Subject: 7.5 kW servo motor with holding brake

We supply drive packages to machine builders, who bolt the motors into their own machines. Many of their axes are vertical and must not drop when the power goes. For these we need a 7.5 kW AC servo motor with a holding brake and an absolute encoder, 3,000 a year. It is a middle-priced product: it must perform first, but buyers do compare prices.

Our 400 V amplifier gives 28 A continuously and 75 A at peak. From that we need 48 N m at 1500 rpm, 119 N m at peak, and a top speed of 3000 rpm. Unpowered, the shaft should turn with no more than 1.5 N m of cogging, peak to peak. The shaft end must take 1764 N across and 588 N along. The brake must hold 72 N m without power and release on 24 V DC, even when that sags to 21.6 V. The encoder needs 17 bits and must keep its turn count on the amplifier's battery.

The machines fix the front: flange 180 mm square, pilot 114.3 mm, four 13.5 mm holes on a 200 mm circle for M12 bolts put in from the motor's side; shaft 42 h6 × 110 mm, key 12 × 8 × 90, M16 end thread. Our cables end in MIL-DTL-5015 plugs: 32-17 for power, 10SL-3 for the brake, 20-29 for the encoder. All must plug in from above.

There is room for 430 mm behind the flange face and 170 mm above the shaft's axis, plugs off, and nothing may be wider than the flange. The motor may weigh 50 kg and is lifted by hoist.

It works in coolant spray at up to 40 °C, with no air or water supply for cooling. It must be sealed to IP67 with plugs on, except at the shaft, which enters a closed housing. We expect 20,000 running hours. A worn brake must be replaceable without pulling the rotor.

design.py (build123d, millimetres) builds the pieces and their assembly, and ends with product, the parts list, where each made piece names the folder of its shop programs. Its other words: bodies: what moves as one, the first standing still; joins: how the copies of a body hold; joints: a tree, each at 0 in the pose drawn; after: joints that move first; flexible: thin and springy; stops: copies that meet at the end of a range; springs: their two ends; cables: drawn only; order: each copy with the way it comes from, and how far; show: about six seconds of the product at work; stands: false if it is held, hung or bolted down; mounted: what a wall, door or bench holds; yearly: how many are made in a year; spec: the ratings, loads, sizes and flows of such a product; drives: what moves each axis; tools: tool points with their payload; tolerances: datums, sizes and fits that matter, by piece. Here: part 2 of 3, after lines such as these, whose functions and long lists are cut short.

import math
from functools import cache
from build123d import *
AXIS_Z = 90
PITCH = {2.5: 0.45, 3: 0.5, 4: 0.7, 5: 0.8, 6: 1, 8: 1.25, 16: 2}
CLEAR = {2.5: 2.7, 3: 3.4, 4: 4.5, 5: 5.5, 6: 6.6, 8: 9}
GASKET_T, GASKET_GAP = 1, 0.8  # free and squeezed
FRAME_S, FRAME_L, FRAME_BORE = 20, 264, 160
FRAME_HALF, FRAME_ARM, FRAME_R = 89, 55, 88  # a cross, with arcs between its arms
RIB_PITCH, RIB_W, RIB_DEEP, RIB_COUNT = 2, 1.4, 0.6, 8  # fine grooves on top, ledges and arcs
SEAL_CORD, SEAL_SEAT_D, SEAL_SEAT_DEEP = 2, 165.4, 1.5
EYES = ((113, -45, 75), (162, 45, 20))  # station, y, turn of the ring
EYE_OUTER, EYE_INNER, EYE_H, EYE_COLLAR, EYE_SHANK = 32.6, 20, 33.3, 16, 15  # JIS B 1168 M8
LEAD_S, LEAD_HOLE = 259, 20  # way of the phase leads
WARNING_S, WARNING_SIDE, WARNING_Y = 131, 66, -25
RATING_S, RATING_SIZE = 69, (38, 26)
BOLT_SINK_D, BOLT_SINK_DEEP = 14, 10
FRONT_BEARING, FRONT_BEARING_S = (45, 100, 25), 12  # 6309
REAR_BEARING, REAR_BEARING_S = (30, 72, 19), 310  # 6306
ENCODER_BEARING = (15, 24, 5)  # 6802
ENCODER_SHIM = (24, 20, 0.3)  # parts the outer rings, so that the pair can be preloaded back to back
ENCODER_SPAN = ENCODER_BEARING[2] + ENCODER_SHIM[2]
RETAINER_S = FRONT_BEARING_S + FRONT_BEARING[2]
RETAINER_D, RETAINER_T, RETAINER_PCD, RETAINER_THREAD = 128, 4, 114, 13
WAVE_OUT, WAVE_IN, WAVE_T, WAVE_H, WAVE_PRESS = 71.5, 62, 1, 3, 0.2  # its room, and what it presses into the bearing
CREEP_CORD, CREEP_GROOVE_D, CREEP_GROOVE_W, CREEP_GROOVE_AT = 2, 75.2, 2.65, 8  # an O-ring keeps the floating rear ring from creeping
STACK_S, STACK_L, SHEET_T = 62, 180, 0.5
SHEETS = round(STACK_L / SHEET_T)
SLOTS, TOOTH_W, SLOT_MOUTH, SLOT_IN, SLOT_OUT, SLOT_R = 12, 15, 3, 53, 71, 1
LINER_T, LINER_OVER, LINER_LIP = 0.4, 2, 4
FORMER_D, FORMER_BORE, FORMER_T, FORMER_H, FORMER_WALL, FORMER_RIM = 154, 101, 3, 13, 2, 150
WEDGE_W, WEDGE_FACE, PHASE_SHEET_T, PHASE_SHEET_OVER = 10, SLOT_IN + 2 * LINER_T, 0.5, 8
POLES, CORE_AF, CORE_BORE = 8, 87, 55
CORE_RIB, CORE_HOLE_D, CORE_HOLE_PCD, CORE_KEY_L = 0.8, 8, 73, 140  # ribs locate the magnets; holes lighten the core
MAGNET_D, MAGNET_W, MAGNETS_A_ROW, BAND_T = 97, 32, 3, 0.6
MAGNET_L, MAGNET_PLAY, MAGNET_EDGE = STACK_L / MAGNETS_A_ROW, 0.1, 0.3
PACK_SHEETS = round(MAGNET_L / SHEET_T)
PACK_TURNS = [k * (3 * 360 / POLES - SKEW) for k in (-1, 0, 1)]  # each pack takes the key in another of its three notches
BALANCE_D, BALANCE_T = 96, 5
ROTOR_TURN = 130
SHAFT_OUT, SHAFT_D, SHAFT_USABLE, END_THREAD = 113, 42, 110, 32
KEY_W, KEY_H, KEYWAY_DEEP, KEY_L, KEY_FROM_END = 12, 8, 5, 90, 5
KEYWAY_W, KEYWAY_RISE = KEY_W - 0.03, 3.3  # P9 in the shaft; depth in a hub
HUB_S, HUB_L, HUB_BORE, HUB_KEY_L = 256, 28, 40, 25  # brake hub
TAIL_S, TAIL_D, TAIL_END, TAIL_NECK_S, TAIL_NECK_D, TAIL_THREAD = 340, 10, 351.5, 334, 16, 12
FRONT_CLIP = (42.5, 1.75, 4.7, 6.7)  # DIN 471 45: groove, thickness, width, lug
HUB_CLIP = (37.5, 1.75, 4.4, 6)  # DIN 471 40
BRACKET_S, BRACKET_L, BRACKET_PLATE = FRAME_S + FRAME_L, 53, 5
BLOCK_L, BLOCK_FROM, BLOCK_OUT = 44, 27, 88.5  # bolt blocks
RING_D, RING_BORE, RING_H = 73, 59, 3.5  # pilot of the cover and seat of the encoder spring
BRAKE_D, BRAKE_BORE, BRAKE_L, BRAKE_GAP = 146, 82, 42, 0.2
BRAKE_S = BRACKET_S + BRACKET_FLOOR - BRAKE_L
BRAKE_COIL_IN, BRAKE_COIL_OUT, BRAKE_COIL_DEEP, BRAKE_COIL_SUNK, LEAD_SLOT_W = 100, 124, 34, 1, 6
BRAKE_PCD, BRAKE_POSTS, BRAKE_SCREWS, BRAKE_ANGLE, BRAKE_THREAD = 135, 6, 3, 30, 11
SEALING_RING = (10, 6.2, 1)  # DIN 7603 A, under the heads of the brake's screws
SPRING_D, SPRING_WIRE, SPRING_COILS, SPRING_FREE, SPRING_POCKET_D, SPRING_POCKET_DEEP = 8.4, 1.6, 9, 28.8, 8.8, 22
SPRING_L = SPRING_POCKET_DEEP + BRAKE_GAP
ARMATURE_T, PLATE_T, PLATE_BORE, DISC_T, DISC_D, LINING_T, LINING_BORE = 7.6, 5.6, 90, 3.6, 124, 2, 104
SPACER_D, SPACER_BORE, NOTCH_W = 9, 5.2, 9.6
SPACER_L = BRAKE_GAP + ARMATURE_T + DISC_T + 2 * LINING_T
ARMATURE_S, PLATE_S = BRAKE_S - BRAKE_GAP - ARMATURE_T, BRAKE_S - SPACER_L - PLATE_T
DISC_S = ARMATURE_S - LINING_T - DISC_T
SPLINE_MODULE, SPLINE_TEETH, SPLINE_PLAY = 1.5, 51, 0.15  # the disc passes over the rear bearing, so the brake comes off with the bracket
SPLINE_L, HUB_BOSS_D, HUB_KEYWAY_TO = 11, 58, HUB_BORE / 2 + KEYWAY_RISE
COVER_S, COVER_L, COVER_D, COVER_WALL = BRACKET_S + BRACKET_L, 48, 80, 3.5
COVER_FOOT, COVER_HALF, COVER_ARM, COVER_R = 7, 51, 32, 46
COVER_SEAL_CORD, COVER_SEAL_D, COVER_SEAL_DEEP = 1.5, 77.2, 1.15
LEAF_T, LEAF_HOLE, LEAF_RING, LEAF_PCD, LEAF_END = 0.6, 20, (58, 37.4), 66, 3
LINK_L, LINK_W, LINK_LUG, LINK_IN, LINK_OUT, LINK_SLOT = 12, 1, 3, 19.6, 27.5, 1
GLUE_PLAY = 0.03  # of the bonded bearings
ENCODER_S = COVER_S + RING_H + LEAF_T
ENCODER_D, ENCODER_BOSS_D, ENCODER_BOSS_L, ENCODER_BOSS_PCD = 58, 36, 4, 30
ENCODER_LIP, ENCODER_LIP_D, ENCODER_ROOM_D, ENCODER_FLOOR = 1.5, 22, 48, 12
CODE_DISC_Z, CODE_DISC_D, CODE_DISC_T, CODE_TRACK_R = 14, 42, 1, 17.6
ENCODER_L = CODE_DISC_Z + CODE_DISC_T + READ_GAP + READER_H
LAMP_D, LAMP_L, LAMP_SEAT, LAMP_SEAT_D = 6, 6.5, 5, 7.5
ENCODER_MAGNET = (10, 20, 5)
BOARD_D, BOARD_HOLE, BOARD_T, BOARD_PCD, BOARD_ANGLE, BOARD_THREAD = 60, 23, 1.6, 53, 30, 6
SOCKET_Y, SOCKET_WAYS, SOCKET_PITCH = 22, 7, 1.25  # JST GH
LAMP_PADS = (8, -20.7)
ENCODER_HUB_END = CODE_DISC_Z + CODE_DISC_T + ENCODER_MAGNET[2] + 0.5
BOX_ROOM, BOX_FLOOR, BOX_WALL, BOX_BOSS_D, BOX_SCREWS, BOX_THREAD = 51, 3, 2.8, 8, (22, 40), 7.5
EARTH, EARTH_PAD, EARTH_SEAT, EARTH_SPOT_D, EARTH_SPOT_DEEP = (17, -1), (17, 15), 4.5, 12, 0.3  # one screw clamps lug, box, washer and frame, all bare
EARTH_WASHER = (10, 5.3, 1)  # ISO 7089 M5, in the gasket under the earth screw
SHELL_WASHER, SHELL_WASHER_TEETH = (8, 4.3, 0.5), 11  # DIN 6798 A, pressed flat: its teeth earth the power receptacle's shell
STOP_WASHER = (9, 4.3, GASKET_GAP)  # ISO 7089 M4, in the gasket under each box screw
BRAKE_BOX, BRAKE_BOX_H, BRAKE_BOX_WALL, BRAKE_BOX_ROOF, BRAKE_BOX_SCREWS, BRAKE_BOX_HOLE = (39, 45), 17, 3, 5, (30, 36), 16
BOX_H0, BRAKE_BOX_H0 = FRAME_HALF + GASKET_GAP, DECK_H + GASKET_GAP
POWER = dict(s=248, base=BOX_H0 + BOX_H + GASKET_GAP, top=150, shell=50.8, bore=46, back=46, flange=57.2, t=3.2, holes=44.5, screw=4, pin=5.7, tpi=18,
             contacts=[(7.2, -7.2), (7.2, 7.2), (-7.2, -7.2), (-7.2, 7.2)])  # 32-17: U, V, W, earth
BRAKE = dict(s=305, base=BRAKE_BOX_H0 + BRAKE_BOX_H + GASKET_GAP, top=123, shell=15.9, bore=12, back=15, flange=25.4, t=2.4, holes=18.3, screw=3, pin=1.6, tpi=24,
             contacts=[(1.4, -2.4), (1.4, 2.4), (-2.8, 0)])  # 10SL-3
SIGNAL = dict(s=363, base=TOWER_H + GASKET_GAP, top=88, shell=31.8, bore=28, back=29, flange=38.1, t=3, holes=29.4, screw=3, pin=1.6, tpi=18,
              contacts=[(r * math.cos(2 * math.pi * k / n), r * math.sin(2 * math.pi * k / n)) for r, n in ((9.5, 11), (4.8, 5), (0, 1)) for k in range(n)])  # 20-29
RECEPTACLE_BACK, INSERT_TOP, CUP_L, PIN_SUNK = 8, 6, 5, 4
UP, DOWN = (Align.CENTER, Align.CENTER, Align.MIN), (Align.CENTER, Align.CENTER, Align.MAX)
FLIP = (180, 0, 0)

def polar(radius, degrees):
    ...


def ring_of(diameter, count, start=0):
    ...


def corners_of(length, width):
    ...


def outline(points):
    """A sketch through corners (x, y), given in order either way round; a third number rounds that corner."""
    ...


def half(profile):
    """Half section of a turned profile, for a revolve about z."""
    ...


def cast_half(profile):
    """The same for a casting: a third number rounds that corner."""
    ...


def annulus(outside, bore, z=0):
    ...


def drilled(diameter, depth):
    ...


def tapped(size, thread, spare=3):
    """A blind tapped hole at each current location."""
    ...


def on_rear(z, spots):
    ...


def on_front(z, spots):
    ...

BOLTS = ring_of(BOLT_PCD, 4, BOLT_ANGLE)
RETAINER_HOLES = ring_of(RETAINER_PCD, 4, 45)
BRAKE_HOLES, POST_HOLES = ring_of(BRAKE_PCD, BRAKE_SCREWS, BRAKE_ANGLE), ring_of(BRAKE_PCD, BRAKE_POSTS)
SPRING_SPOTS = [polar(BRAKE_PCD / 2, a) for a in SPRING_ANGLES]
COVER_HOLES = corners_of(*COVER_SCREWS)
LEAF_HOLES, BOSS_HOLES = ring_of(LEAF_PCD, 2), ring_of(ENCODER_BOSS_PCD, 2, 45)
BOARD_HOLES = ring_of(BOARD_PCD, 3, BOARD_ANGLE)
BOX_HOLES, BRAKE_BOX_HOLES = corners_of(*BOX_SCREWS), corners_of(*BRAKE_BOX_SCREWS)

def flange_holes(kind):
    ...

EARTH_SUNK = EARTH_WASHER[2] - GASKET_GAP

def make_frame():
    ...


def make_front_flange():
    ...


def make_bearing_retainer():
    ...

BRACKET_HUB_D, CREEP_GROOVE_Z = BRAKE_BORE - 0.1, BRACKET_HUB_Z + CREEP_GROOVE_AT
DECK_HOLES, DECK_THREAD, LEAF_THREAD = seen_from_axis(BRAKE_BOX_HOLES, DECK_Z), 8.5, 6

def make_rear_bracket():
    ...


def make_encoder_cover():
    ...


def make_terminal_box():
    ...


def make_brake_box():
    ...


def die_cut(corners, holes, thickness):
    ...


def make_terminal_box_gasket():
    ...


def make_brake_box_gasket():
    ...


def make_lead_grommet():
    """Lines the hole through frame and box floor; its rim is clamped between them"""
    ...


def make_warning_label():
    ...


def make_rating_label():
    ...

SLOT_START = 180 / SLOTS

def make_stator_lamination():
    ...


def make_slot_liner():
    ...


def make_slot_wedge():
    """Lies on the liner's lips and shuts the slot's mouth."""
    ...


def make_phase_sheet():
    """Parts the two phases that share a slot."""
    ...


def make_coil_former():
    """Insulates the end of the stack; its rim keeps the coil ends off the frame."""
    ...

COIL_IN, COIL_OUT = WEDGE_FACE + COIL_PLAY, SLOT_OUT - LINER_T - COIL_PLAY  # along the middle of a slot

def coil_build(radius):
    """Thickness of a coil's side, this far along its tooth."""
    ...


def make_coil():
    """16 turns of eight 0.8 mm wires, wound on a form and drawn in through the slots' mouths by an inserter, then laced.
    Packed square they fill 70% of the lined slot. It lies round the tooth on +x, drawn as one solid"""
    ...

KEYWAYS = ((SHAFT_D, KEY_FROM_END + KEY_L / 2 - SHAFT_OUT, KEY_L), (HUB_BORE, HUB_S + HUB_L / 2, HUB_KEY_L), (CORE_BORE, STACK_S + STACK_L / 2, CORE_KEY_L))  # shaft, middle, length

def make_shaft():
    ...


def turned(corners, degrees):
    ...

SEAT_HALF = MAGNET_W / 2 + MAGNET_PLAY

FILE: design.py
MAGNET_SEAT = [(CORE_AF / 2 + CORE_RIB, -SEAT_HALF, 0.3), (CORE_AF / 2, -SEAT_HALF, 0.3), (CORE_AF / 2, SEAT_HALF, 0.3), (CORE_AF / 2 + CORE_RIB, SEAT_HALF, 0.3)]
CORE_CORNERS = [p for k in range(POLES) for p in turned(MAGNET_SEAT, 360 * k / POLES)]
NOTCH_HALF, NOTCH_TO = KEY_W / 2 + 0.03, CORE_BORE / 2 + KEYWAY_RISE
KEY_NOTCH = [(NOTCH_HALF, CORE_BORE / 2 - 2), (NOTCH_HALF, NOTCH_TO, 0.3), (-NOTCH_HALF, NOTCH_TO, 0.3), (-NOTCH_HALF, CORE_BORE / 2 - 2)]
KEY_NOTCHES, CORE_HOLES = [turned(KEY_NOTCH, -turn) for turn in PACK_TURNS], ring_of(CORE_HOLE_PCD, POLES)


def make_rotor_lamination():
    with BuildPart() as sheet:
        extrude(outline(CORE_CORNERS), SHEET_T)
        for spots, diameter in (([(0, 0)], CORE_BORE), (CORE_HOLES, CORE_HOLE_D)):
            with on_front(0, spots):
                drilled(diameter, SHEET_T)
        for notch in KEY_NOTCHES:
            extrude(outline(notch), SHEET_T, mode=Mode.SUBTRACT)
    return sheet.part


def make_balance_ring():
    with BuildPart() as ring:
        revolve(half([(CORE_BORE, 0, 0.5), (BALANCE_D, 0), (BALANCE_D, BALANCE_T), (CORE_BORE, BALANCE_T, 0.5)]), Axis.Z)
    return ring.part


def make_magnet():
    with BuildPart() as magnet:
        with BuildSketch() as section:
            with Locations((CORE_AF / 2, 0)):
                Rectangle(MAGNET_W, MAGNET_W, align=(Align.MIN, Align.CENTER))
            Circle(MAGNET_D / 2, mode=Mode.INTERSECT)
            chamfer(section.vertices().group_by(Axis.X)[0], MAGNET_EDGE)
        extrude(amount=MAGNET_L)
    return magnet.part


def plain_ring(outside, bore, length):
    with BuildPart() as ring:
        extrude(annulus(outside, bore), length)
    return ring.part


def make_magnet_band():
    return plain_ring(MAGNET_D + 2 * BAND_T, MAGNET_D, STACK_L)


# ---------------------------------------------------------------- brake

LEAD_SLOT_DEEP = BRAKE["s"] - BRAKE_S + 2


def make_brake_body():
    with BuildPart() as body:
        revolve(half([(BRAKE_BORE, 0, 0.5), (BRAKE_D, 0, 0.5), (BRAKE_D, BRAKE_L, 0.5), (BRAKE_BORE, BRAKE_L, 0.5)]), Axis.Z)
        extrude(annulus(BRAKE_COIL_OUT, BRAKE_COIL_IN), BRAKE_COIL_DEEP, mode=Mode.SUBTRACT)
        with on_front(0, SPRING_SPOTS):
            drilled(SPRING_POCKET_D, SPRING_POCKET_DEEP)
        with on_front(0, POST_HOLES):
            tapped(5, BRAKE_THREAD)
        with on_rear(BRAKE_L, BRAKE_HOLES):
            tapped(6, BRAKE_THREAD)
        with Locations((0, BRAKE_COIL_OUT / 2 - 1)):  # open to the pole face, so that the coil goes in with its leads on
            Box(LEAD_SLOT_W, BRAKE_D / 2, LEAD_SLOT_DEEP, align=(Align.CENTER, Align.MIN, Align.MIN), mode=Mode.SUBTRACT)
    return body.part


def make_brake_coil():
    return plain_ring(BRAKE_COIL_OUT - 0.2, BRAKE_COIL_IN + 0.2, BRAKE_COIL_DEEP - BRAKE_COIL_SUNK)


def make_armature():
    with BuildPart() as armature:
        with BuildSketch():
            add(annulus(BRAKE_D, BRAKE_BORE))
            with PolarLocations(BRAKE_PCD / 2 + NOTCH_W / 2, BRAKE_POSTS):  # notches that slide on the spacers
                SlotCenterToCenter(NOTCH_W, NOTCH_W, mode=Mode.SUBTRACT)
        extrude(amount=ARMATURE_T)
    return armature.part


def make_brake_plate():
    with BuildPart() as plate:
        extrude(annulus(BRAKE_D, PLATE_BORE), PLATE_T)
        with on_front(0, POST_HOLES):
            drilled(CLEAR[5], PLATE_T)
    return plate.part


def make_brake_spacer():
    with BuildPart() as spacer:
        revolve(half([(SPACER_BORE, 0), (SPACER_D, 0, 0.3), (SPACER_D, SPACER_L, 0.3), (SPACER_BORE, SPACER_L)]), Axis.Z)
    return spacer.part


def make_brake_spring():
    return plain_ring(SPRING_D, SPRING_D - 2 * SPRING_WIRE, SPRING_L)


def spline_teeth(play, root, tip):
    """Each involute tooth as its two flanks, three points from root to tip; root and tip in modules from the pitch circle."""
    pitch = SPLINE_MODULE * SPLINE_TEETH / 2
    base = pitch * math.cos(math.radians(20))
    roll = lambda r: math.tan(a := math.acos(min(base / r, 1))) - a
    flank = [(r, math.degrees((math.pi * SPLINE_MODULE / 2 + play) / (2 * pitch) + roll(pitch) - roll(r))) for r in (pitch - root * SPLINE_MODULE, pitch, pitch + tip * SPLINE_MODULE)]
    return [[[polar(r, 360 * k / SPLINE_TEETH + side * a) for r, a in flank] for side in (-1, 1)] for k in range(SPLINE_TEETH)]


def spline_sketch(teeth):
    with BuildSketch() as sketch:
        with BuildLine():
            for (rise, fall), (following, _) in zip(teeth, teeth[1:] + teeth[:1]):
                ThreePointArc(*rise)
                Line(rise[-1], fall[-1])
                ThreePointArc(*fall)
                Line(fall[0], following[0])
        make_face()
    return sketch.sketch


HUB_D = SPLINE_MODULE * (SPLINE_TEETH + 2)
DISC_TEETH = spline_teeth(SPLINE_PLAY, 0.9, 1.2)


HUB_RIM_Z = HUB_L - SPLINE_L


def make_brake_hub():
    with BuildPart() as hub:
        extrude(spline_sketch(spline_teeth(0, 1.25, 1)), HUB_L)
        revolve(half([(HUB_BORE, 0, 0.8), (HUB_BOSS_D, 0, 0.5), (HUB_BOSS_D, HUB_RIM_Z), (HUB_D + 1, HUB_RIM_Z, 1), (HUB_D + 1, HUB_L, 2), (HUB_BORE, HUB_L, 0.5)]), Axis.Z, mode=Mode.INTERSECT)
        Box(HUB_KEYWAY_TO, KEY_W, HUB_L, align=(Align.MIN, Align.CENTER, Align.MIN), mode=Mode.SUBTRACT)
    return hub.part


def make_brake_disc():
    with BuildPart() as disc:
        Cylinder(DISC_D / 2, DISC_T, align=UP)
        extrude(spline_sketch(DISC_TEETH), DISC_T, dir=(0, 0, 1), mode=Mode.SUBTRACT)
    return disc.part


def make_brake_lining():
    return plain_ring(DISC_D, LINING_BORE, LINING_T)


# ---------------------------------------------------------------- encoder

ENCODER_SEAT_END = ENCODER_LIP + ENCODER_SPAN + ENCODER_BEARING[2]
ENCODER_OUTSIDE = [(ENCODER_LIP_D, 0), (ENCODER_BOSS_D, 0, 0.3), (ENCODER_BOSS_D, ENCODER_BOSS_L), (ENCODER_D, ENCODER_BOSS_L, 0.5), (ENCODER_D, ENCODER_L, 0.3)]
ENCODER_INSIDE = [(ENCODER_D - 2, ENCODER_L), (ENCODER_ROOM_D, ENCODER_L, 0.3), (ENCODER_ROOM_D, ENCODER_FLOOR), (ENCODER_BEARING[1] + GLUE_PLAY, ENCODER_FLOOR, 0.4),
                  (ENCODER_BEARING[1] + GLUE_PLAY, ENCODER_LIP), (ENCODER_LIP_D, ENCODER_LIP)]
LAMP_SPOT, LAMP_HOLE = (0, -CODE_TRACK_R), LAMP_D + 0.1
HUB_FRONT, NOSE_D, HUB_BORE_END = TAIL_S - ENCODER_S, ENCODER_MAGNET[0] - 0.04, TAIL_END + 0.8 - ENCODER_S
ENCODER_HUB_FRONT = [(TAIL_D, HUB_FRONT), (ENCODER_BEARING[0] - GLUE_PLAY, HUB_FRONT, 0.4), (ENCODER_BEARING[0] - GLUE_PLAY, ENCODER_SEAT_END), (17.5, ENCODER_SEAT_END),
                     (17.5, ENCODER_FLOOR + 0.5), (28, ENCODER_FLOOR + 0.5), (28, CODE_DISC_Z)]
ENCODER_HUB_REAR = [(CLEAR[4], ENCODER_HUB_END), (NOSE_D, ENCODER_HUB_END, 0.3), (NOSE_D, CODE_DISC_Z), (28, CODE_DISC_Z)]


def make_encoder_body():
    with BuildPart() as body:
        revolve(half(ENCODER_OUTSIDE + ENCODER_INSIDE), Axis.Z)
        with on_front(0, BOSS_HOLES):
            tapped(3, LEAF_THREAD + 1)
        with on_rear(ENCODER_L, BOARD_HOLES):
            tapped(2.5, BOARD_THREAD)
        with on_front(0, [LAMP_SPOT]):
            drilled(LAMP_SEAT_D, LAMP_SEAT)
            drilled(LAMP_HOLE, ENCODER_FLOOR)
    return body.part


def make_encoder_hub():
    with BuildPart() as hub:
        revolve(half([(TAIL_D, HUB_FRONT, 0.3), *ENCODER_HUB_FRONT[1:], *ENCODER_HUB_REAR[-2::-1], (CLEAR[4], HUB_BORE_END), (TAIL_D, HUB_BORE_END)]), Axis.Z)
    return hub.part


def make_encoder_spring():
    """Two crossed pairs of links and a broad ring between them: stiff against turning, soft along and across the shaft."""
    low, reach = (Align.MIN, Align.MIN), LINK_L / 2 + LINK_LUG
    with BuildSketch() as room:  # for the links, in the ring
        with Locations((2 * LINK_L / 3, LINK_IN + LINK_W / 2 + LINK_SLOT)):
            Rectangle(LINK_L + LINK_LUG + LINK_SLOT, LINK_IN, align=Align.MAX)
        with Locations((LINK_OUT - LINK_W / 2 - LINK_SLOT, -LINK_L / 2), (LINK_OUT + LINK_W / 2, -LINK_L)):
            Rectangle(2 * LINK_LUG, 2 * LINK_L, align=low)
    with BuildSketch() as arm:
        with Locations((-LINK_L / 3, LINK_IN + LINK_W / 2)):  # from the hub to the ring
            Rectangle(LINK_LUG, 2 * LINK_LUG, align=Align.MAX)
            Rectangle(LINK_L, LINK_W, align=(Align.MIN, Align.MAX))
        with Locations((LINK_OUT, -LINK_L / 2)):  # from the ring to the foot
            Rectangle(LINK_W, LINK_L + LINK_LUG, align=(Align.CENTER, Align.MIN))
        with Locations((LINK_OUT, LINK_L / 2)):
            Rectangle(LINK_LUG, LINK_LUG, align=low)
        with Locations((LEAF_PCD / 2, reach)):
            Rectangle(2 * LEAF_END + 1, reach + LEAF_END + 1, align=(Align.CENTER, Align.MAX))
    with BuildPart() as leaf:
        with BuildSketch() as blank:
            add(annulus(*LEAF_RING))
            with PolarLocations(0, 2):
                add(room.sketch, mode=Mode.SUBTRACT)
                add(arm.sketch)
            add(annulus(ENCODER_BOSS_D, LEAF_HOLE))
            Circle(LEAF_PCD / 2 + LEAF_END, mode=Mode.INTERSECT)
            fillet([v for v in blank.vertices() if abs(v.Y) > 1], 0.4)
            with Locations(*LEAF_HOLES, *BOSS_HOLES):
                Circle(CLEAR[3] / 2, mode=Mode.SUBTRACT)
        extrude(amount=LEAF_T)
    return leaf.part


def make_encoder_board():
    with BuildPart() as board:
        extrude(annulus(BOARD_D, BOARD_HOLE), BOARD_T)
        with on_front(0, BOARD_HOLES):
            drilled(CLEAR[2.5], BOARD_T)
    return board.part


# ---------------------------------------------------------------- bought parts

def bearing_ring(sizes, outer):
    """Balls and seals are drawn as part of the outer ring; they run in the inner ring's groove"""
    bore, outside, width = sizes
    land, race, edge = bore + 0.3 * (outside - bore), outside - 0.3 * (outside - bore), width / 20 + 0.2
    play = 0.04 if outer else 0
    groove = [(land + play, 0.3 * width), (land + play - 0.2 * width, 0.4 * width), (land + play - 0.2 * width, 0.6 * width), (land + play, 0.7 * width)]
    if outer:
        profile = [(land + play, edge / 2), (race, edge / 2), (race, 0), (outside, 0, edge), (outside, width, edge), (race, width), (race, width - edge / 2), (land + play, width - edge / 2), *groove[::-1]]
    else:
        profile = [(bore, 0, edge), (land, 0), *groove, (land, width), (bore, width, edge)]
    with BuildPart() as ring:
        revolve(half(profile), Axis.Z)
    return ring.part


def make_circlip(groove, thickness, width, lug):
    inner, gap = groove / 2, 5
    with BuildPart() as clip:
        with BuildSketch():
            with Locations((0, 0.2 * width)):
                Circle(inner + 0.8 * width)
            with Locations((-gap, -0.6 * inner), (gap, -0.6 * inner)):
                Rectangle(gap, inner + lug, align=(Align.CENTER, Align.MAX))
            Circle(inner + lug, mode=Mode.INTERSECT)
            Circle(inner, mode=Mode.SUBTRACT)
            Rectangle(gap, inner + 2 * lug, align=(Align.CENTER, Align.MAX), mode=Mode.SUBTRACT)
            with Locations((-gap, -inner - lug / 2), (gap, -inner - lug / 2)):
                Circle(1.25, mode=Mode.SUBTRACT)
        extrude(amount=thickness)
    return clip.part


def make_wave_washer():
    wave = (WAVE_H + WAVE_PRESS - WAVE_T) / 2
    rims = [Edge.make_spline([(*polar(d / 2, a), wave + wave * math.cos(math.radians(3 * a))) for a in range(0, 360, 10)], periodic=True) for d in (WAVE_IN, WAVE_OUT)]
    with BuildPart() as washer:
        extrude(Face.make_surface_from_curves(*rims), WAVE_T, dir=(0, 0, 1))
    return washer.part


def make_key(length):
    with BuildPart() as key:
        with BuildSketch(Plane.XZ):
            SlotOverall(length, KEY_W, rotation=90)
        extrude(amount=-KEY_H)
        chamfer(key.faces().filter_by(Axis.Y).edges(), 0.4)
    return key.part


def make_o_ring(bore, cord):
    with BuildPart() as ring:
        Torus((bore + cord) / 2, cord / 2)
    return ring.part


def make_cap_screw(size, length):
    """ISO 4762."""
    head, key = {3: (5.5, 2.5), 4: (7, 3), 5: (8.5, 4), 6: (10, 5), 8: (13, 6)}[size]
    with BuildPart() as screw:
        revolve(half([(0, -length), (size, -length, size / 10), (size, 0), (head, 0), (head, size, size / 10), (0, size)]), Axis.Z)
        with BuildSketch(Plane.XY.offset(size)):
            RegularPolygon(key / 2, 6, major_radius=False)
        extrude(amount=-0.55 * size, mode=Mode.SUBTRACT)
    return screw.part


def make_pan_screw(size, length):
    """ISO 7045."""
    head, high = {2.5: (5, 2.1), 3: (5.6, 2.4), 4: (8, 3.1)}[size]
    with BuildPart() as screw:
        revolve(cast_half([(0, -length), (0.8 * size, -length), (size, size / 10 - length), (size, 0), (head, 0), (head, high, high / 2), (0, high)]), Axis.Z)
        with BuildSketch(Plane.XY.offset(high)):
            Rectangle(size, size / 5)
            Rectangle(size / 5, size)
        extrude(amount=-high / 2, mode=Mode.SUBTRACT)
    return screw.part


def make_button_screw(size, length):
    """ISO 7380."""
    head, high, key = {5: (9.5, 2.75, 3)}[size]
    with BuildPart() as screw:
        revolve(cast_half([(0, -length), (0.8 * size, -length), (size, size / 10 - length), (size, 0), (head, 0), (head, high / 3, 1), (0.5 * head, high, 1), (0, high)]), Axis.Z)
        with BuildSketch(Plane.XY.offset(high)):
            RegularPolygon(key / 2, 6, major_radius=False)
        extrude(amount=-0.55 * high, mode=Mode.SUBTRACT)
    return screw.part


def make_eye_bolt():
    wire = (EYE_OUTER - EYE_INNER) / 2
    with BuildPart() as bolt:
        revolve(half([(0, -EYE_SHANK), (8, -EYE_SHANK, 0.8), (8, 0), (EYE_COLLAR, 0), (EYE_COLLAR, 4), (wire, 6.5), (0, 6.5)]), Axis.Z)
        with Locations(Location((0, 0, EYE_H - EYE_OUTER / 2), (90, 0, 0))):
            Torus((EYE_OUTER - wire) / 2, wire / 2)
    return bolt.part


def make_receptacle_shell(kind):
    """The coupling thread is drawn as rings"""
    high, thread, pitch = kind["top"] - kind["base"], kind["shell"], 25.4 / kind["tpi"]
    first = kind["t"] + 3.5
    rings = [(thread - deep * pitch, first + (k + along) * pitch) for k in range(int((high - 3 - first) / pitch)) for deep, along in ((0, 0.15), (1, 0.55), (0, 0.95))]
    with BuildPart() as shell:
        with BuildSketch():
            RectangleRounded(kind["flange"], kind["flange"], kind["screw"])
        extrude(amount=kind["t"])
        revolve(half([(0, -RECEPTACLE_BACK), (kind["back"], -RECEPTACLE_BACK), (kind["back"], 1), (thread - 1.5, 1), (thread - 1.5, kind["t"] + 2.5), (thread, first),
                      *rings, (thread, high - 3), (thread - 1.5, high - 2), (thread - 1.5, high, 0.3), (0, high)]), Axis.Z)
        with on_rear(high, [(0, 0)]):
            drilled(kind["bore"], high - INSERT_TOP)
            drilled(kind["bore"] - 2, high + RECEPTACLE_BACK)
        with Locations((0, kind["bore"] / 2, INSERT_TOP)):  # key
            Box(thread / 20, 2, high - INSERT_TOP - 1, align=UP)
        with on_front(0, flange_holes(kind)):
            drilled(CLEAR[kind["screw"]], kind["t"])
    return shell.part


def make_receptacle_insert(kind):
    with BuildPart() as insert:
        with BuildSketch(Plane.XY.offset(-RECEPTACLE_BACK)):
            Circle(kind["bore"] / 2 - 1)
            with Locations(*kind["contacts"]):
                Circle(kind["pin"] / 2, mode=Mode.SUBTRACT)
        extrude(amount=RECEPTACLE_BACK + INSERT_TOP)
    return insert.part


def make_contact(kind, sunk=PIN_SUNK):
    """A round-nosed pin, held in the insert between its collar and its solder cup."""
    tip, cup, pin = kind["top"] - kind["base"] - sunk, -RECEPTACLE_BACK - CUP_L, kind["pin"]
    with BuildPart() as contact:
        revolve(cast_half([(0, cup), (pin + 1, cup), (pin + 1, -RECEPTACLE_BACK), (pin, -RECEPTACLE_BACK), (pin, INSERT_TOP), (pin + 0.8, INSERT_TOP),
                           (pin + 0.8, INSERT_TOP + 0.8), (pin, INSERT_TOP + 0.8), (pin, tip, 0.4 * pin), (0, tip)]), Axis.Z)
    return contact.part


def make_receptacle_gasket(kind):
    holes = [(0, 0, kind["back"] + 0.5), *[(*p, CLEAR[kind["screw"]]) for p in flange_holes(kind)]]
    return die_cut([(*p, kind["screw"]) for p in corners_of(kind["flange"], kind["flange"])], holes, GASKET_T)


def make_serrated_washer():
    outside, bore, thickness = SHELL_WASHER
    with BuildPart() as washer:
        with BuildSketch():
            add(annulus(outside, bore))
            with PolarLocations(outside / 2, SHELL_WASHER_TEETH):
                Rectangle((outside - bore) / 2, thickness, mode=Mode.SUBTRACT)
        extrude(amount=thickness)
    return washer.part


LOCK_D, LOCK_BORE, LOCK_T = 9.2, 5.6, 1.2  # DIN 127 B M5, pressed flat
LUG_T, LUG_W, LUG_TUBE, LUG_KNEE, LUG_BEND, LUG_REACH = 1.2, 9, 4.8, 5, 30, 11
LUG_TONGUE = Location((LUG_KNEE, 0, 0), (0, -LUG_BEND, 0))
LUG_MOUTH = LUG_TONGUE * Location((LUG_REACH, 0, LUG_TUBE / 2), (0, 90, 0))


def make_lock_washer():
    with BuildPart() as washer:
        extrude(annulus(LOCK_D, LOCK_BORE), LOCK_T)
        with Locations(Location((LOCK_D / 2, 0, LOCK_T / 2), (30, 0, 0))):
            Box(LOCK_D / 2, 0.3, 4 * LOCK_T, mode=Mode.SUBTRACT)
    return washer.part


def make_earth_lug():
    with BuildPart() as lug:
        with BuildSketch():
            Circle(LUG_W / 2)
            Rectangle(LUG_KNEE, LUG_TUBE - 1, align=(Align.MIN, Align.CENTER))
            Circle(2.65, mode=Mode.SUBTRACT)
        extrude(amount=LUG_T)
        with Locations(LUG_TONGUE):
            Box(LUG_REACH - 6, LUG_TUBE - 1, LUG_T, align=(Align.MIN, Align.CENTER, Align.MIN))
        with Locations(LUG_MOUTH):
            Cylinder(LUG_TUBE / 2 - 0.1, 7, align=DOWN)
            drilled(3, 6)
    return lug.part


def make_lamp():
    """A can with a collimating lens in its end."""
    with BuildPart() as lamp:
        revolve(cast_half([(0, -0.8), (LAMP_D + 0.8, -0.8), (LAMP_D + 0.8, 0), (LAMP_D, 0), (LAMP_D, LAMP_L, 1.5), (0, LAMP_L)]), Axis.Z)
        with on_rear(-0.8, [(-1.27, 0), (1.27, 0)]):
            Box(0.5, 0.5, 2.5, align=DOWN)
    return lamp.part


SOCKET_L, SOCKET_W, SOCKET_H, SOCKET_FLOOR, PLUG_H, PLUG_GRIP = SOCKET_PITCH * (SOCKET_WAYS - 1) + 4.5, 4.3, 4.1, 1.5, 5.8, 0.06


def make_socket():
    with BuildPart() as socket:
        Box(SOCKET_L, SOCKET_W, SOCKET_H, align=UP)
        with Locations((0, 0, SOCKET_FLOOR)):
            Box(SOCKET_L - 1, SOCKET_W - 1, SOCKET_H, align=UP, mode=Mode.SUBTRACT)
        with Locations((0, SOCKET_W / 2, SOCKET_FLOOR)):  # key slot
            Box(SOCKET_L / 2, 2, SOCKET_H, align=UP, mode=Mode.SUBTRACT)
    return socket.part


def make_plug():
    with BuildPart() as plug:
        Box(SOCKET_L - 1 + PLUG_GRIP, SOCKET_W - 1 + PLUG_GRIP, PLUG_H, align=UP)
        Box(SOCKET_L / 2, SOCKET_W / 2, PLUG_H, align=(Align.CENTER, Align.MIN, Align.MIN))
    return plug.part


# ---------------------------------------------------------------- placing

def aft(s, turn=0):
    """On the axis, s behind the flange face."""
    return Location(Plane((-s, 0, AXIS_Z), x_dir=(0, -1, 0), z_dir=(-1, 0, 0))) * Rot(0, 0, turn)


def spun(s, turn=0):
    return aft(s, ROTOR_TURN + turn)


def above(s, height, x=0, y=0):
    return Pos(x - s, y, AXIS_Z + height)


def seat(kind, height=0, x=0, y=0):
    return above(kind["s"], kind["base"] + height, x, y)


def from_rear(s, spots):
    return [aft(s) * Pos(*p) for p in spots]


def from_front(s, spots):
    return [aft(s) * Location((*p, 0), FLIP) for p in spots]


SQUEEZE = (GASKET_T + GASKET_GAP) / 2
BOARD_S = ENCODER_S + ENCODER_L
EARTH_PIN = POWER["contacts"][3]
LUG_PLACE = above(POWER["s"], BOX_H0 + EARTH_SEAT, *EARTH) * Rot(0, 0, math.degrees(math.atan2(EARTH_PIN[1] - EARTH[1], EARTH_PIN[0] - EARTH[0])))
SLOT_PLACES = [aft(STACK_S + STACK_L / 2, SLOT_START + 360 * k / SLOTS) for k in range(SLOTS)]
MAGNET_PLACES = [(j, turn + 360 * k / POLES) for j, turn in enumerate(PACK_TURNS) for k in range(POLES)]

if __name__ == "__main__":
    stator_lamination, rotor_lamination, liner, former, coil, magnet = make_stator_lamination(), make_rotor_lamination(), make_slot_liner(), make_coil_former(), make_coil(), make_magnet()
    balance_ring, spacer, spring, lining, eye_bolt = make_balance_ring(), make_brake_spacer(), make_brake_spring(), make_brake_lining(), make_eye_bolt()
    wedge, phase_sheet, shell_washer, plate_screw = make_slot_wedge(), make_phase_sheet(), make_serrated_washer(), make_button_screw(5, 30)
    frame_seal, sealing_ring, stop_washer = make_o_ring(FRAME_BORE, SEAL_CORD), plain_ring(*SEALING_RING), plain_ring(*STOP_WASHER)
    cap, pan, contact, race = cache(make_cap_screw), cache(make_pan_screw), make_contact, cache(bearing_ring)
    power_pin, brake_pin, signal_pin = contact(POWER), contact(BRAKE), contact(SIGNAL)
    assembly = Compound(children=[
        aft(FRAME_S) * make_frame(),  # Frame-1
        aft(0) * make_front_flange(),  # Front flange-1
        aft(BRACKET_S) * make_rear_bracket(),  # Rear bracket-1
        aft(COVER_S) * make_encoder_cover(),  # Encoder cover-1
        *[aft(s) * frame_seal for s in (FRAME_S + SEAL_SEAT_DEEP / 2, BRACKET_S - SEAL_SEAT_DEEP / 2)],  # Frame O-ring
        aft(COVER_S + COVER_SEAL_DEEP / 2) * make_o_ring(RING_D, COVER_SEAL_CORD),  # Cover O-ring-1
        *[at * cap(8, 30) for at in from_front(BOLT_SINK_DEEP, BOLTS)],  # Flange bolt
        *[at * cap(8, 60) for at in from_rear(BRACKET_S + BLOCK_L, BOLTS)],  # Bracket bolt
        *[at * cap(4, 12) for at in from_rear(COVER_S + COVER_FOOT, COVER_HOLES)],  # Cover screw, thread lock
        *[above(s, FRAME_HALF - RIB_DEEP, y=y) * Rot(0, 0, turn) * eye_bolt for s, y, turn in EYES],  # Eye bolt
        above(WARNING_S, FRAME_HALF, y=WARNING_Y) * make_warning_label(),  # Warning label-1
        above(RATING_S, FRAME_HALF) * make_rating_label(),  # Rating label-1
        *[aft(STACK_S + k * SHEET_T) * stator_lamination for k in range(SHEETS)],  # Stator lamination
        *[aft(STACK_S - LINER_OVER, SLOT_START + 360 * k / SLOTS) * liner for k in range(SLOTS)],  # Slot liner
        *[at * former for at in (aft(STACK_S) * Rot(*FLIP), aft(STACK_S + STACK_L))],  # Coil former
        *[aft(STACK_S + STACK_L / 2, 360 * k / SLOTS) * coil for k in range(SLOTS)],  # Stator coil
        *[at * Location(Plane.YZ.offset(SLOT_IN + LINER_T)) * wedge for at in SLOT_PLACES],  # Slot wedge
        *[at * Location(Plane.XZ.offset(-PHASE_SHEET_T / 2)) * phase_sheet for at in SLOT_PLACES],  # Phase sheet
        spun(0) * make_shaft(),  # Shaft-1
        spun(KEYWAYS[0][1]) * Pos(0, SHAFT_D / 2 - KEYWAY_DEEP) * make_key(KEY_L),  # Output key-1
        spun(KEYWAYS[2][1]) * Pos(0, CORE_BORE / 2 - KEYWAY_DEEP) * make_key(CORE_KEY_L),  # Core key-1
        *[spun(STACK_S + k * SHEET_T, PACK_TURNS[k // PACK_SHEETS]) * rotor_lamination for k in range(SHEETS)],  # Rotor lamination
        *[spun(s) * balance_ring for s in (STACK_S - BALANCE_T, STACK_S + STACK_L)],  # Balance ring
        *[spun(STACK_S + j * MAGNET_L, turn) * magnet for j, turn in MAGNET_PLACES],  # Rotor magnet
        spun(STACK_S) * make_magnet_band(),  # Rotor band-1
        aft(FRONT_BEARING_S) * race(FRONT_BEARING, True),  # Front bearing outer ring-1
        spun(FRONT_BEARING_S) * race(FRONT_BEARING, False),  # Front bearing inner ring-1
        spun(FRONT_BEARING_S - FRONT_CLIP[1]) * make_circlip(*FRONT_CLIP),  # Bearing circlip-1
        aft(RETAINER_S) * make_bearing_retainer(),  # Bearing retainer-1
        *[at * cap(5, 16) for at in from_rear(RETAINER_S + RETAINER_T, RETAINER_HOLES)],  # Retainer screw, thread lock
        aft(REAR_BEARING_S) * race(REAR_BEARING, True),  # Rear bearing outer ring-1
        spun(REAR_BEARING_S) * race(REAR_BEARING, False),  # Rear bearing inner ring-1
        aft(REAR_BEARING_S + REAR_BEARING[2] - WAVE_PRESS) * make_wave_washer(),  # Wave washer-1
        aft(BRACKET_S + CREEP_GROOVE_Z + CREEP_GROOVE_W / 2) * make_o_ring(REAR_BEARING[1], CREEP_CORD),  # Bearing O-ring-1
        spun(KEYWAYS[1][1]) * Pos(0, HUB_BORE / 2 - KEYWAY_DEEP) * make_key(HUB_KEY_L),  # Hub key-1
        spun(HUB_S, 90) * make_brake_hub(),  # Brake hub-1
        spun(HUB_S + HUB_L) * make_circlip(*HUB_CLIP),  # Hub circlip-1
        spun(DISC_S, 90) * make_brake_disc(),  # Brake disc-1
        *[spun(s) * lining for s in (DISC_S - LINING_T, DISC_S + DISC_T)],  # Brake lining
        aft(BRAKE_S) * make_brake_body(),  # Brake body-1
        aft(BRAKE_S + BRAKE_COIL_SUNK) * make_brake_coil(),  # Brake coil-1
        *[at * spring for at in from_rear(BRAKE_S - BRAKE_GAP, SPRING_SPOTS)],  # Brake spring
        aft(ARMATURE_S) * make_armature(),  # Armature-1
        *[at * spacer for at in from_rear(BRAKE_S - SPACER_L, POST_HOLES)],  # Brake spacer
        aft(PLATE_S) * make_brake_plate(),  # Brake plate-1
        *[at * plate_screw for at in from_front(PLATE_S, POST_HOLES)],  # Brake plate screw, thread lock
        *[at * sealing_ring for at in from_rear(COVER_S, BRAKE_HOLES)],  # Sealing ring
        *[at * cap(6, 16) for at in from_rear(COVER_S + SEALING_RING[2], BRAKE_HOLES)],  # Brake screw, thread lock
        aft(ENCODER_S - LEAF_T) * make_encoder_spring(),  # Encoder spring-1

        aft(ENCODER_S) * make_encoder_body(),  # Encoder body-1
        *[aft(ENCODER_S + ENCODER_LIP + k * ENCODER_SPAN) * race(ENCODER_BEARING, True) for k in range(2)],  # Encoder bearing outer ring
        *[spun(ENCODER_S + ENCODER_LIP + k * ENCODER_SPAN) * race(ENCODER_BEARING, False) for k in range(2)],  # Encoder bearing inner ring
        aft(ENCODER_S + ENCODER_LIP + ENCODER_BEARING[2]) * plain_ring(*ENCODER_SHIM),  # Encoder shim-1
        spun(ENCODER_S) * make_encoder_hub(),  # Encoder hub-1
        spun(ENCODER_S + CODE_DISC_Z) * plain_ring(CODE_DISC_D, ENCODER_MAGNET[0], CODE_DISC_T),  # Encoder disc-1
        spun(ENCODER_S + CODE_DISC_Z + CODE_DISC_T) * plain_ring(ENCODER_MAGNET[1], ENCODER_MAGNET[0], ENCODER_MAGNET[2]),  # Encoder magnet-1
        spun(ENCODER_S + ENCODER_HUB_END) * cap(4, 20),  # Encoder hub screw, thread lock-1
        aft(ENCODER_S + LAMP_SEAT) * Pos(*LAMP_SPOT) * make_lamp(),  # Encoder lamp-1
        aft(BOARD_S) * make_encoder_board(),  # Encoder board-1
        *[at * pan(2.5, 6) for at in from_rear(BOARD_S + BOARD_T, BOARD_HOLES)],  # Board screw, thread lock
        aft(BOARD_S + BOARD_T) * Pos(0, SOCKET_Y) * make_socket(),  # Encoder socket-1
        aft(BOARD_S + BOARD_T + SOCKET_FLOOR) * Pos(0, SOCKET_Y) * make_plug(),  # Encoder plug-1
        *[at * cap(3, 5) for at in from_front(ENCODER_S - LEAF_T, BOSS_HOLES) + from_rear(ENCODER_S, LEAF_HOLES)],  # Spring screw, thread lock
        above(POWER["s"], BOX_H0 - SQUEEZE) * make_terminal_box_gasket(),  # Terminal box gasket-1
        *[above(POWER["s"], FRAME_HALF, *p) * stop_washer for p in BOX_HOLES],  # Stop washer
        above(POWER["s"], FRAME_HALF - EARTH_SUNK, *EARTH) * plain_ring(*EARTH_WASHER),  # Earth washer-1
        above(POWER["s"], BOX_H0) * make_terminal_box(),  # Terminal box-1
        above(LEAD_S, BOX_H0 - SQUEEZE) * make_lead_grommet(),  # Lead grommet-1
        *[above(POWER["s"], BOX_H0 + BOX_FLOOR, *p) * cap(4, 12) for p in BOX_HOLES],  # Terminal box screw, thread lock
        LUG_PLACE * make_earth_lug(),  # Earth lug-1
        LUG_PLACE * Pos(0, 0, LUG_T) * make_lock_washer(),  # Earth lock washer-1
        LUG_PLACE * Pos(0, 0, LUG_T + LOCK_T) * cap(5, 16),  # Earth screw-1
        seat(POWER, -SQUEEZE) * make_receptacle_gasket(POWER),  # Power gasket-1
        seat(POWER) * make_receptacle_shell(POWER),  # Power receptacle-1
        seat(POWER) * make_receptacle_insert(POWER),  # Power insert-1
        *[seat(POWER, 0, *p) * power_pin for p in POWER["contacts"][:3]],  # Power contact
        seat(POWER, 0, *EARTH_PIN) * contact(POWER, 1),  # Earth contact-1
        *[seat(POWER, POWER["t"], *p) * shell_washer for p in flange_holes(POWER)],  # Shell earthing washer
        *[seat(POWER, POWER["t"] + SHELL_WASHER[2], *p) * pan(4, 10) for p in flange_holes(POWER)],  # Power receptacle screw
        above(BRAKE["s"], BRAKE_BOX_H0 - SQUEEZE) * make_brake_box_gasket(),  # Brake box gasket-1
        above(BRAKE["s"], BRAKE_BOX_H0) * make_brake_box(),  # Brake box-1
        *[above(BRAKE["s"], BRAKE_BOX_H0 + BRAKE_BOX_H, *p) * pan(3, 25) for p in BRAKE_BOX_HOLES],  # Brake box screw, thread lock
        seat(BRAKE, -SQUEEZE) * make_receptacle_gasket(BRAKE),  # Brake gasket-1
        seat(BRAKE) * make_receptacle_shell(BRAKE),  # Brake receptacle-1
        seat(BRAKE) * make_receptacle_insert(BRAKE),  # Brake insert-1
        *[seat(BRAKE, 0, *p) * brake_pin for p in BRAKE["contacts"]],  # Brake contact
        *[seat(BRAKE, BRAKE["t"], *p) * pan(3, 8) for p in flange_holes(BRAKE)],  # Brake receptacle screw, thread lock
        seat(SIGNAL, -SQUEEZE) * make_receptacle_gasket(SIGNAL),  # Signal gasket-1
        seat(SIGNAL) * make_receptacle_shell(SIGNAL),  # Signal receptacle-1
        seat(SIGNAL) * make_receptacle_insert(SIGNAL),  # Signal insert-1
        *[seat(SIGNAL, 0, *p) * signal_pin for p in SIGNAL["contacts"]],  # Signal contact
        *[seat(SIGNAL, SIGNAL["t"], *p) * pan(3, 10) for p in flange_holes(SIGNAL)],  # Signal receptacle screw, thread lock
    ])


# ---------------------------------------------------------------- product

def copies(name, count):
    return [f"{name}-{k + 1}" for k in range(count)]


def point(s, x=0, y=0):
    """A point (x, y) of a piece on the axis, in the product."""
    return [-s, -x, AXIS_Z + y]


def made(folder, material, finish):
    return {"folder": folder, "material": material, "finish": finish}


def bought(name, material, finish, grams):
    return {"bought": name, "material": material, "finish": finish, "grams": grams}


def thread(size, start, end, male=False):
    return {"male": male, "d": size, "pitch": PITCH[size], "from": [0, 0, start], "to": [0, 0, end]}


def fitted(diameter, z, fit, **more):
    return {"at": [diameter / 2, 0, z], "size": fit, **more}


def level(diameter, z, band):
    return {"at": [0, diameter / 2, z], "place": band}


def drawing(*features, **more):
    return {"general": "ISO 2768-mK", "features": list(features), **more}


def put(names, way=None, travel=None, **more):
    step = {"put": [names] if isinstance(names, str) else names, **more}
    return {**step, "from": way, "travel": travel} if way else step


def wire(d, finish, *stops):
    return {"d": d, "finish": finish, "through": [["frame", list(at), list(way)] for at, way in stops]}


def cup(kind, k):
    x, y = kind["contacts"][k]
    return [x - kind["s"], y, AXIS_Z + kind["base"] - RECEPTACLE_BACK - CUP_L]


def tangent(degrees, rearward=0):
    return [-rearward, math.sin(math.radians(degrees)), math.cos(math.radians(degrees))]


FRONT, REAR, TOP, SINK = [1, 0, 0], [-1, 0, 0], [0, 0, 1], [0, 0, -1]
BLACK, CAST, STEEL = "gloss black paint", "aluminium A380", "mild steel S235"
STATOR, CORE = copies("Stator lamination", SHEETS), copies("Rotor lamination", SHEETS)
PACKS = [CORE[k:k + PACK_SHEETS] for k in range(0, SHEETS, PACK_SHEETS)]
WEDGES, PHASE_SHEETS = copies("Slot wedge", SLOTS), copies("Phase sheet", SLOTS)
LINERS, COILS, MAGNETS = copies("Slot liner", SLOTS), copies("Stator coil", SLOTS), copies("Rotor magnet", POLES * MAGNETS_A_ROW)
SPRINGS, SPACERS, LININGS = copies("Brake spring", len(SPRING_SPOTS)), copies("Brake spacer", BRAKE_POSTS), copies("Brake lining", 2)
POWER_UNIT = ["Power receptacle-1", "Power insert-1", *copies("Power contact", 3), "Earth contact-1"]
BRAKE_UNIT = ["Brake receptacle-1", "Brake insert-1", *copies("Brake contact", len(BRAKE["contacts"]))]
SIGNAL_UNIT = ["Signal receptacle-1", "Signal insert-1", *copies("Signal contact", len(SIGNAL["contacts"]))]
POWER_NAME, BRAKE_NAME, SIGNAL_NAME = (f"box receptacle connector MIL-DTL-5015 MS3102A{size}" for size in ("32-17P, 4 pins, 80 A, 900 V", "10SL-3P, 3 pins, 13 A", "20-29P, 17 pins, 13 A"))
FRONT_NAME, REAR_NAME = (f"ball bearing {size}, clearance C3, polyurea-ester grease for 160 C" for size in ("6309-2RS, 45 x 100 x 25", "6306-2RS, 30 x 72 x 19"))
SMALL_NAME = "ball bearing 6802-2Z, 15 x 24 x 5"
KEY_WAY = [0, math.sin(math.radians(ROTOR_TURN)), math.cos(math.radians(ROTOR_TURN))]

# Supplies, all from the cabinet:
#   400 V three-phase, 25.4 A rated and 65 A peak, from the servo amplifier, whose contactor the stop button opens: power contacts 1 to 3,
#     4 mm2 leads to coils 3, 4 and 5; each phase runs on through every third coil to the star point.
#     The long contact is earth: 4 mm2 to a lug whose screw bonds terminal box and frame; toothed washers bond the shell to the box.
#   24 V DC, 1 A, from the brake relay and its suppressor: two brake contacts, 0.5 mm2 leads to the brake coil. Power off sets the brake.
#   5 V DC, 0.1 A, from the amplifier, and 3.6 V, 10 uA, from its battery: seven signal contacts (5 V, 0 V, data pair, battery pair, frame ground),
#     0.13 mm2 leads to the keyed plug on the encoder board, which feeds the lamp by two more.
#     Frame ground goes on through the board's plated screw holes, the encoder's body and its spring to the bare seat on the bracket.
# Power, earth and brake leads are 50 longer than drawn, for soldering with the receptacle lifted, and those on the coils are laced down
COIL_R = (COIL_IN + COIL_OUT) / 2
COIL_END = STACK_S + STACK_L + FORMER_T + coil_build(COIL_R)
COIL_STEP = 360 / SLOTS
LEAD_D = 3.4  # 4 mm2, fine strands in FEP
LOOP_S, LOOP_R = COVER_S + COVER_L - 10, 14
cables = []
PHASES = (("red", (-5, -3.3), (0.2, -0.5)), ("white", (0, -5), (0.3, -0.3)), ("blue", (2.5, 1.5), (0, 0.1)))  # place and lean in the grommet
for phase, (colour, (dx, dy), slant) in enumerate(PHASES):
    angle = 90 + (phase - 1) * COIL_STEP
    x, y = polar(COIL_R + 1.5 * (phase - 1), angle)
    cables.append(wire(LEAD_D, f"{colour} plastic", (point(COIL_END + 1, x, y), [-0.6, 1.5 * x / COIL_R, 0.8]), ([dx - LEAD_S, dy, AXIS_Z + FRAME_HALF - 3], [*slant, 1]), (cup(POWER, phase), TOP)))
    for link in range(3):  # from coil to coil of one phase
        start, lane = angle + 3 * COIL_STEP * link, COIL_R + 4 * (phase - 1)
        cables.append(wire(3, f"{colour} silicone", (point(COIL_END + 0.5, *polar(lane, start + 3)), tangent(start + 3, 0.5)),
                           *[(point(COIL_END + 5, *polar(lane, start + a)), tangent(start + a)) for a in (25, 45, 65)],
                           (point(COIL_END + 0.5, *polar(lane, start + 87)), tangent(start + 87, -0.5))))
for start in (-COIL_STEP, 0):  # star point
    cables.append(wire(3, "black silicone", (point(COIL_END + 0.5, *polar(COIL_R - 4, start + 1)), tangent(start + 1, 0.3)), (point(COIL_END + 0.5, *polar(COIL_R - 4, start + 29)), tangent(start + 29, -0.3))))
lug_mouth = Plane(LUG_PLACE * LUG_MOUTH)
cables.append(wire(LEAD_D, "green and yellow plastic", (lug_mouth.origin, lug_mouth.z_dir), (cup(POWER, 3), TOP)))
for k, colour in enumerate(("red", "black")):
    y = 1 if k else -1
    cables.append(wire(1.5, f"{colour} silicone", (point(BRAKE["s"], -y, BRAKE_COIL_OUT / 2), TOP), (point(BRAKE["s"], -y, BRAKE_D / 2 + 2), TOP), (cup(BRAKE, k), TOP)))
for k, (colour, pin) in enumerate(zip(("red", "black", "blue", "white", "orange", "brown", "green"), (8, 7, 15, 14, 13, 4, 3))):
    x = SOCKET_PITCH * ((SOCKET_WAYS - 1) / 2 - k)
    top, lane = BOARD_S + BOARD_T + SOCKET_FLOOR + PLUG_H, LOOP_R - x
    loop = [(point(LOOP_S, *polar(lane, a)), tangent(a)) for a in (180, 270, 0)]  # lets the cover come off far enough to reach the plug
    cables.append(wire(1, f"{colour} plastic", (point(top, x, SOCKET_Y), REAR), (point(LOOP_S, x - 4, SOCKET_Y - 8), tangent(150)), *loop,
                       (point(LOOP_S - 5, lane - 10, COVER_D / 2 - 10), tangent(15, -0.3)), (cup(SIGNAL, pin), TOP)))
for side, colour in ((1, "red"), (-1, "black")):
    x, edge = side * LAMP_PADS[0], -BOARD_D / 2 - 2.5
    cables.append(wire(0.8, f"{colour} silicone", (point(ENCODER_S + 2, side * 1.27, -CODE_TRACK_R), SINK), (point(ENCODER_S + 2, x / 2, edge + 4), SINK), (point(ENCODER_S + 7, x / 1.5, edge), REAR),
                       (point(BOARD_S + BOARD_T + 1, x, edge), REAR), (point(BOARD_S + BOARD_T + 4, x, (edge + LAMP_PADS[1]) / 2), TOP), (point(BOARD_S + BOARD_T, x, LAMP_PADS[1]), FRONT)))

product = {
    "name": "AC servo motor, 7.5 kW, with brake and absolute encoder",
    "yearly": 3000,
    "pieces": {
        "Frame": made("frame", "aluminium 6063-T6", BLACK),
        "Front flange": made("front_flange", "aluminium A356", "bright aluminium"),
        "Rear bracket": made("rear_bracket", CAST, BLACK),
        "Encoder cover": made("encoder_cover", CAST, BLACK),
        "Terminal box": made("terminal_box", CAST, BLACK),
        "Brake box": made("brake_box", CAST, BLACK),
        "Terminal box gasket": made("terminal_box_gasket", "rubber NBR", "black rubber"),  # all nitrile is the hydrogenated grade for 140 C
        "Brake box gasket": made("brake_box_gasket", "rubber NBR", "black rubber"),
        "Lead grommet": made("lead_grommet", "silicone", "black rubber"),
        "Warning label": made("warning_label", "PET", "white plastic"),
        "Rating label": made("rating_label", "PET", "white plastic"),
        "Stator lamination": made("stator_lamination", "electrical steel M400-50A", "grey steel"),
        "Slot liner": made("slot_liner", "PET", "white plastic"),  # liners, wedges and phase sheets are polyester faced with aramid, class F
        "Slot wedge": made("slot_wedge", "PET", "white plastic"),
        "Phase sheet": made("phase_sheet", "PET", "white plastic"),
        "Coil former": made("coil_former", "PPS-GF40", "#d8d0b8 plastic"),
        "Shaft": made("shaft", "steel C45", "bright steel"),
        "Rotor lamination": made("rotor_lamination", "electrical steel M400-50A", "grey steel"),
        "Balance ring": made("balance_ring", "stainless steel 304", "stainless steel"),
        "Bearing retainer": made("bearing_retainer", STEEL, "zinc steel"),
        "Brake body": made("brake_body", STEEL, "zinc steel"),
        "Armature": made("armature", STEEL, "phosphated steel"),
        "Brake plate": made("brake_plate", STEEL, "phosphated steel"),
        "Brake spacer": made("brake_spacer", "free-cutting steel 11SMnPb30", "zinc steel"),
        "Brake spring": made("brake_spring", "spring steel", "spring steel"),
        "Brake hub": made("brake_hub", "steel C45", "blackened steel"),
        "Brake disc": made("brake_disc", "steel C45", "phosphated steel"),
        "Brake lining": made("brake_lining", "bakelite", "#4a3b2c plastic"),  # resin-bonded friction compound for holding brakes, static friction 0.45 to 0.55
        "Encoder body": made("encoder_body", "aluminium 6061-T6", "aluminium"),
        "Encoder hub": made("encoder_hub", "stainless steel 303", "stainless steel"),
        "Encoder spring": made("encoder_spring", "stainless spring steel 301", "stainless steel"),
        "Encoder board": made("encoder_board", "FR4", "green plastic"),
        "Stator coil": bought("motor winding of enamelled copper wire 8 x 0.8 mm, class H, 16 turns, impregnated", "copper", "copper", 290),  # the wire is bought and wound here
        "Rotor magnet": bought("neodymium segment magnet N42SH, 32 x 5 x 60, nickel-plated", "neodymium", "nickel", 59),  # bonded unmagnetised; the banded rotor is magnetised as a whole
        "Rotor band": bought("glass-fibre banding tape with epoxy", "glass fibre", "#c9c48a plastic", 62),
        "Brake coil": bought("brake coil of enamelled copper wire 0.56 mm, 980 turns, 24 V 24 W, potted, for 72 N m", "copper", "copper", 820),
        "Front bearing outer ring": bought(FRONT_NAME, "bearing steel 100Cr6", "bright steel", 600),
        "Front bearing inner ring": bought(FRONT_NAME, "bearing steel 100Cr6", "bright steel", 240),
        "Rear bearing outer ring": bought(REAR_NAME, "bearing steel 100Cr6", "bright steel", 250),
        "Rear bearing inner ring": bought(REAR_NAME, "bearing steel 100Cr6", "bright steel", 100),
        "Encoder bearing outer ring": bought(SMALL_NAME, "bearing steel 100Cr6", "bright steel", 4.5),
        "Encoder bearing inner ring": bought(SMALL_NAME, "bearing steel 100Cr6", "bright steel", 2.5),
        "Encoder shim": bought("precision shim ring 20 x 24 x 0.3", "stainless steel 304", "stainless steel", 0.33),
        "Wave washer": {**bought("wave spring washer for bearing 6306, 71.5 x 62 x 1, 5 high when free, 200 N at 3", "spring steel", "bright steel", 7.8), "flexible": True},
        "Bearing circlip": {**bought("shaft circlip DIN 471 45 x 1.75, groove 42.5 x 1.85", "spring steel", "blackened spring steel", 7.5), "flexible": True},
        "Hub circlip": {**bought("shaft circlip DIN 471 40 x 1.75, groove 37.5 x 1.85", "spring steel", "blackened spring steel", 6), "flexible": True},
        "Output key": bought("parallel key DIN6885 A 12 x 8 x 90, steel C45", "steel C45", "bright steel", 66),
        "Core key": bought("parallel key DIN6885 A 12 x 8 x 140, steel C45", "steel C45", "bright steel", 103),
        "Hub key": bought("parallel key DIN6885 A 12 x 8 x 25, steel C45", "steel C45", "bright steel", 17),
        "Encoder disc": bought("absolute encoder code disc, chrome on glass, 42 x 10 x 1, 1024 lines and 10 code tracks, 17 bit", "glass", "clear", 3.3),
        "Encoder magnet": bought("ring magnet 20 x 10 x 5, magnetised across, neodymium", "neodymium", "nickel", 9),
        "Encoder lamp": bought("infrared encoder LED with collimating lens, 6 mm, 850 nm, 20 mA, 125 C", "glass", "clear", 0.5),
        "Encoder socket": bought("board socket JST BM07B-GHS-TBT, 7 ways, keyed, 105 C", "PA9T", "white plastic", 0.2),
        "Encoder plug": bought("crimp plug JST GHR-07V-S, 7 ways, keyed, 105 C", "PBT", "white plastic", 0.2),
        "Eye bolt": {**bought("eye bolt JIS B 1168 M8, 80 kg, yellow zinc", "forged steel C15E", "#d9c9a0 brass", 31), "threads": [thread(8, -EYE_SHANK, 0, True)]},
        "Earth lug": bought("crimp ring lug for M5 and 4 mm2 wire, bent up 30 degrees", "copper, tinned", "tin", 1.4),
        "Earth lock washer": bought("spring lock washer M5, DIN 127 B, 5.1 x 9.2 x 1.2", "zinc steel", "zinc steel", 0.36),
        "Shell earthing washer": bought("serrated lock washer M4, DIN 6798 A, 4.3 x 8 x 0.5", "zinc steel", "blackened steel", 0.14),
        "Sealing ring": bought("flat sealing ring DIN 7603 6 x 10 x 1, copper, for M6", "copper, annealed", "copper", 0.43),
        "Power receptacle": bought(POWER_NAME, "aluminium", "#4b4130 paint", 55),
        "Power insert": bought(POWER_NAME, "phenolic", "dark grey plastic", 28),
        "Power contact": bought(POWER_NAME, "copper, silver-plated", "silver", 8),
        "Earth contact": bought(POWER_NAME, "copper, silver-plated", "silver", 9),
        "Brake receptacle": bought(BRAKE_NAME, "aluminium", "#2b2b28 paint", 8),
        "Brake insert": bought(BRAKE_NAME, "phenolic", "dark grey plastic", 1.5),
        "Brake contact": bought(BRAKE_NAME, "copper, silver-plated", "silver", 0.5),
        "Signal receptacle": bought(SIGNAL_NAME, "aluminium", "#5f6648 paint", 22),
        "Signal insert": bought(SIGNAL_NAME, "phenolic", "dark grey plastic", 9),
        "Signal contact": bought(SIGNAL_NAME, "copper, silver-plated", "silver", 0.6),
        "Power gasket": bought("flange gasket for MS3102 shell 32", "rubber NBR", "black rubber", 2),
        "Brake gasket": bought("flange gasket for MS3102 shell 10SL", "rubber NBR", "black rubber", 0.5),
        "Signal gasket": bought("flange gasket for MS3102 shell 20", "rubber NBR", "black rubber", 1),
        "Frame O-ring": {"bought": "ORING 160x2"},
        "Cover O-ring": {"bought": "ORING 73x1.5"},
        "Bearing O-ring": {"bought": "ORING 72x2"},
        "Earth washer": {"bought": "ISO7089 M5"},
        "Stop washer": {"bought": "ISO7089 M4"},
        "Flange bolt": {"bought": "ISO4762 M8x30", "finish": "blackened steel"},
        "Bracket bolt": {"bought": "ISO4762 M8x60", "finish": "blackened steel"},
        "Retainer screw, thread lock": {"bought": "ISO4762 M5x16"},
        "Brake plate screw, thread lock": {"bought": "ISO7380 M5x30"},
        "Brake screw, thread lock": {"bought": "ISO4762 M6x16", "finish": "blackened steel"},
        "Cover screw, thread lock": {"bought": "ISO4762 M4x12", "finish": "blackened steel"},
        "Terminal box screw, thread lock": {"bought": "ISO4762 M4x12"},
        "Earth screw": {"bought": "ISO4762 M5x16"},
        "Encoder hub screw, thread lock": {"bought": "ISO4762 M4x20"},
        "Spring screw, thread lock": {"bought": "ISO4762 M3x5"},
        "Board screw, thread lock": {"bought": "ISO7045 M2.5x6"},
        "Power receptacle screw": {"bought": "ISO7045 M4x10", "finish": "blackened steel"},
        "Brake box screw, thread lock": {"bought": "ISO7045 M3x25", "finish": "blackened steel"},
        "Brake receptacle screw, thread lock": {"bought": "ISO7045 M3x8", "finish": "blackened steel"},
        "Signal receptacle screw, thread lock": {"bought": "ISO7045 M3x10", "finish": "blackened steel"},
    },
    "bodies": {
        "frame": ["Frame-1"],
        # the lined disc turns with the rotor, and floats on the spline to the middle of the gap when the brake is open
        "rotor": ["Shaft-1", "Output key-1", "Core key-1", *CORE, *copies("Balance ring", 2), *MAGNETS, "Rotor band-1", "Front bearing inner ring-1", "Bearing circlip-1", "Rear bearing inner ring-1",
                  "Hub key-1", "Brake hub-1", "Hub circlip-1", "Brake disc-1", *LININGS, *copies("Encoder bearing inner ring", 2), "Encoder hub-1", "Encoder disc-1", "Encoder magnet-1", "Encoder hub screw, thread lock-1"],
        "armature": ["Armature-1"],
    },
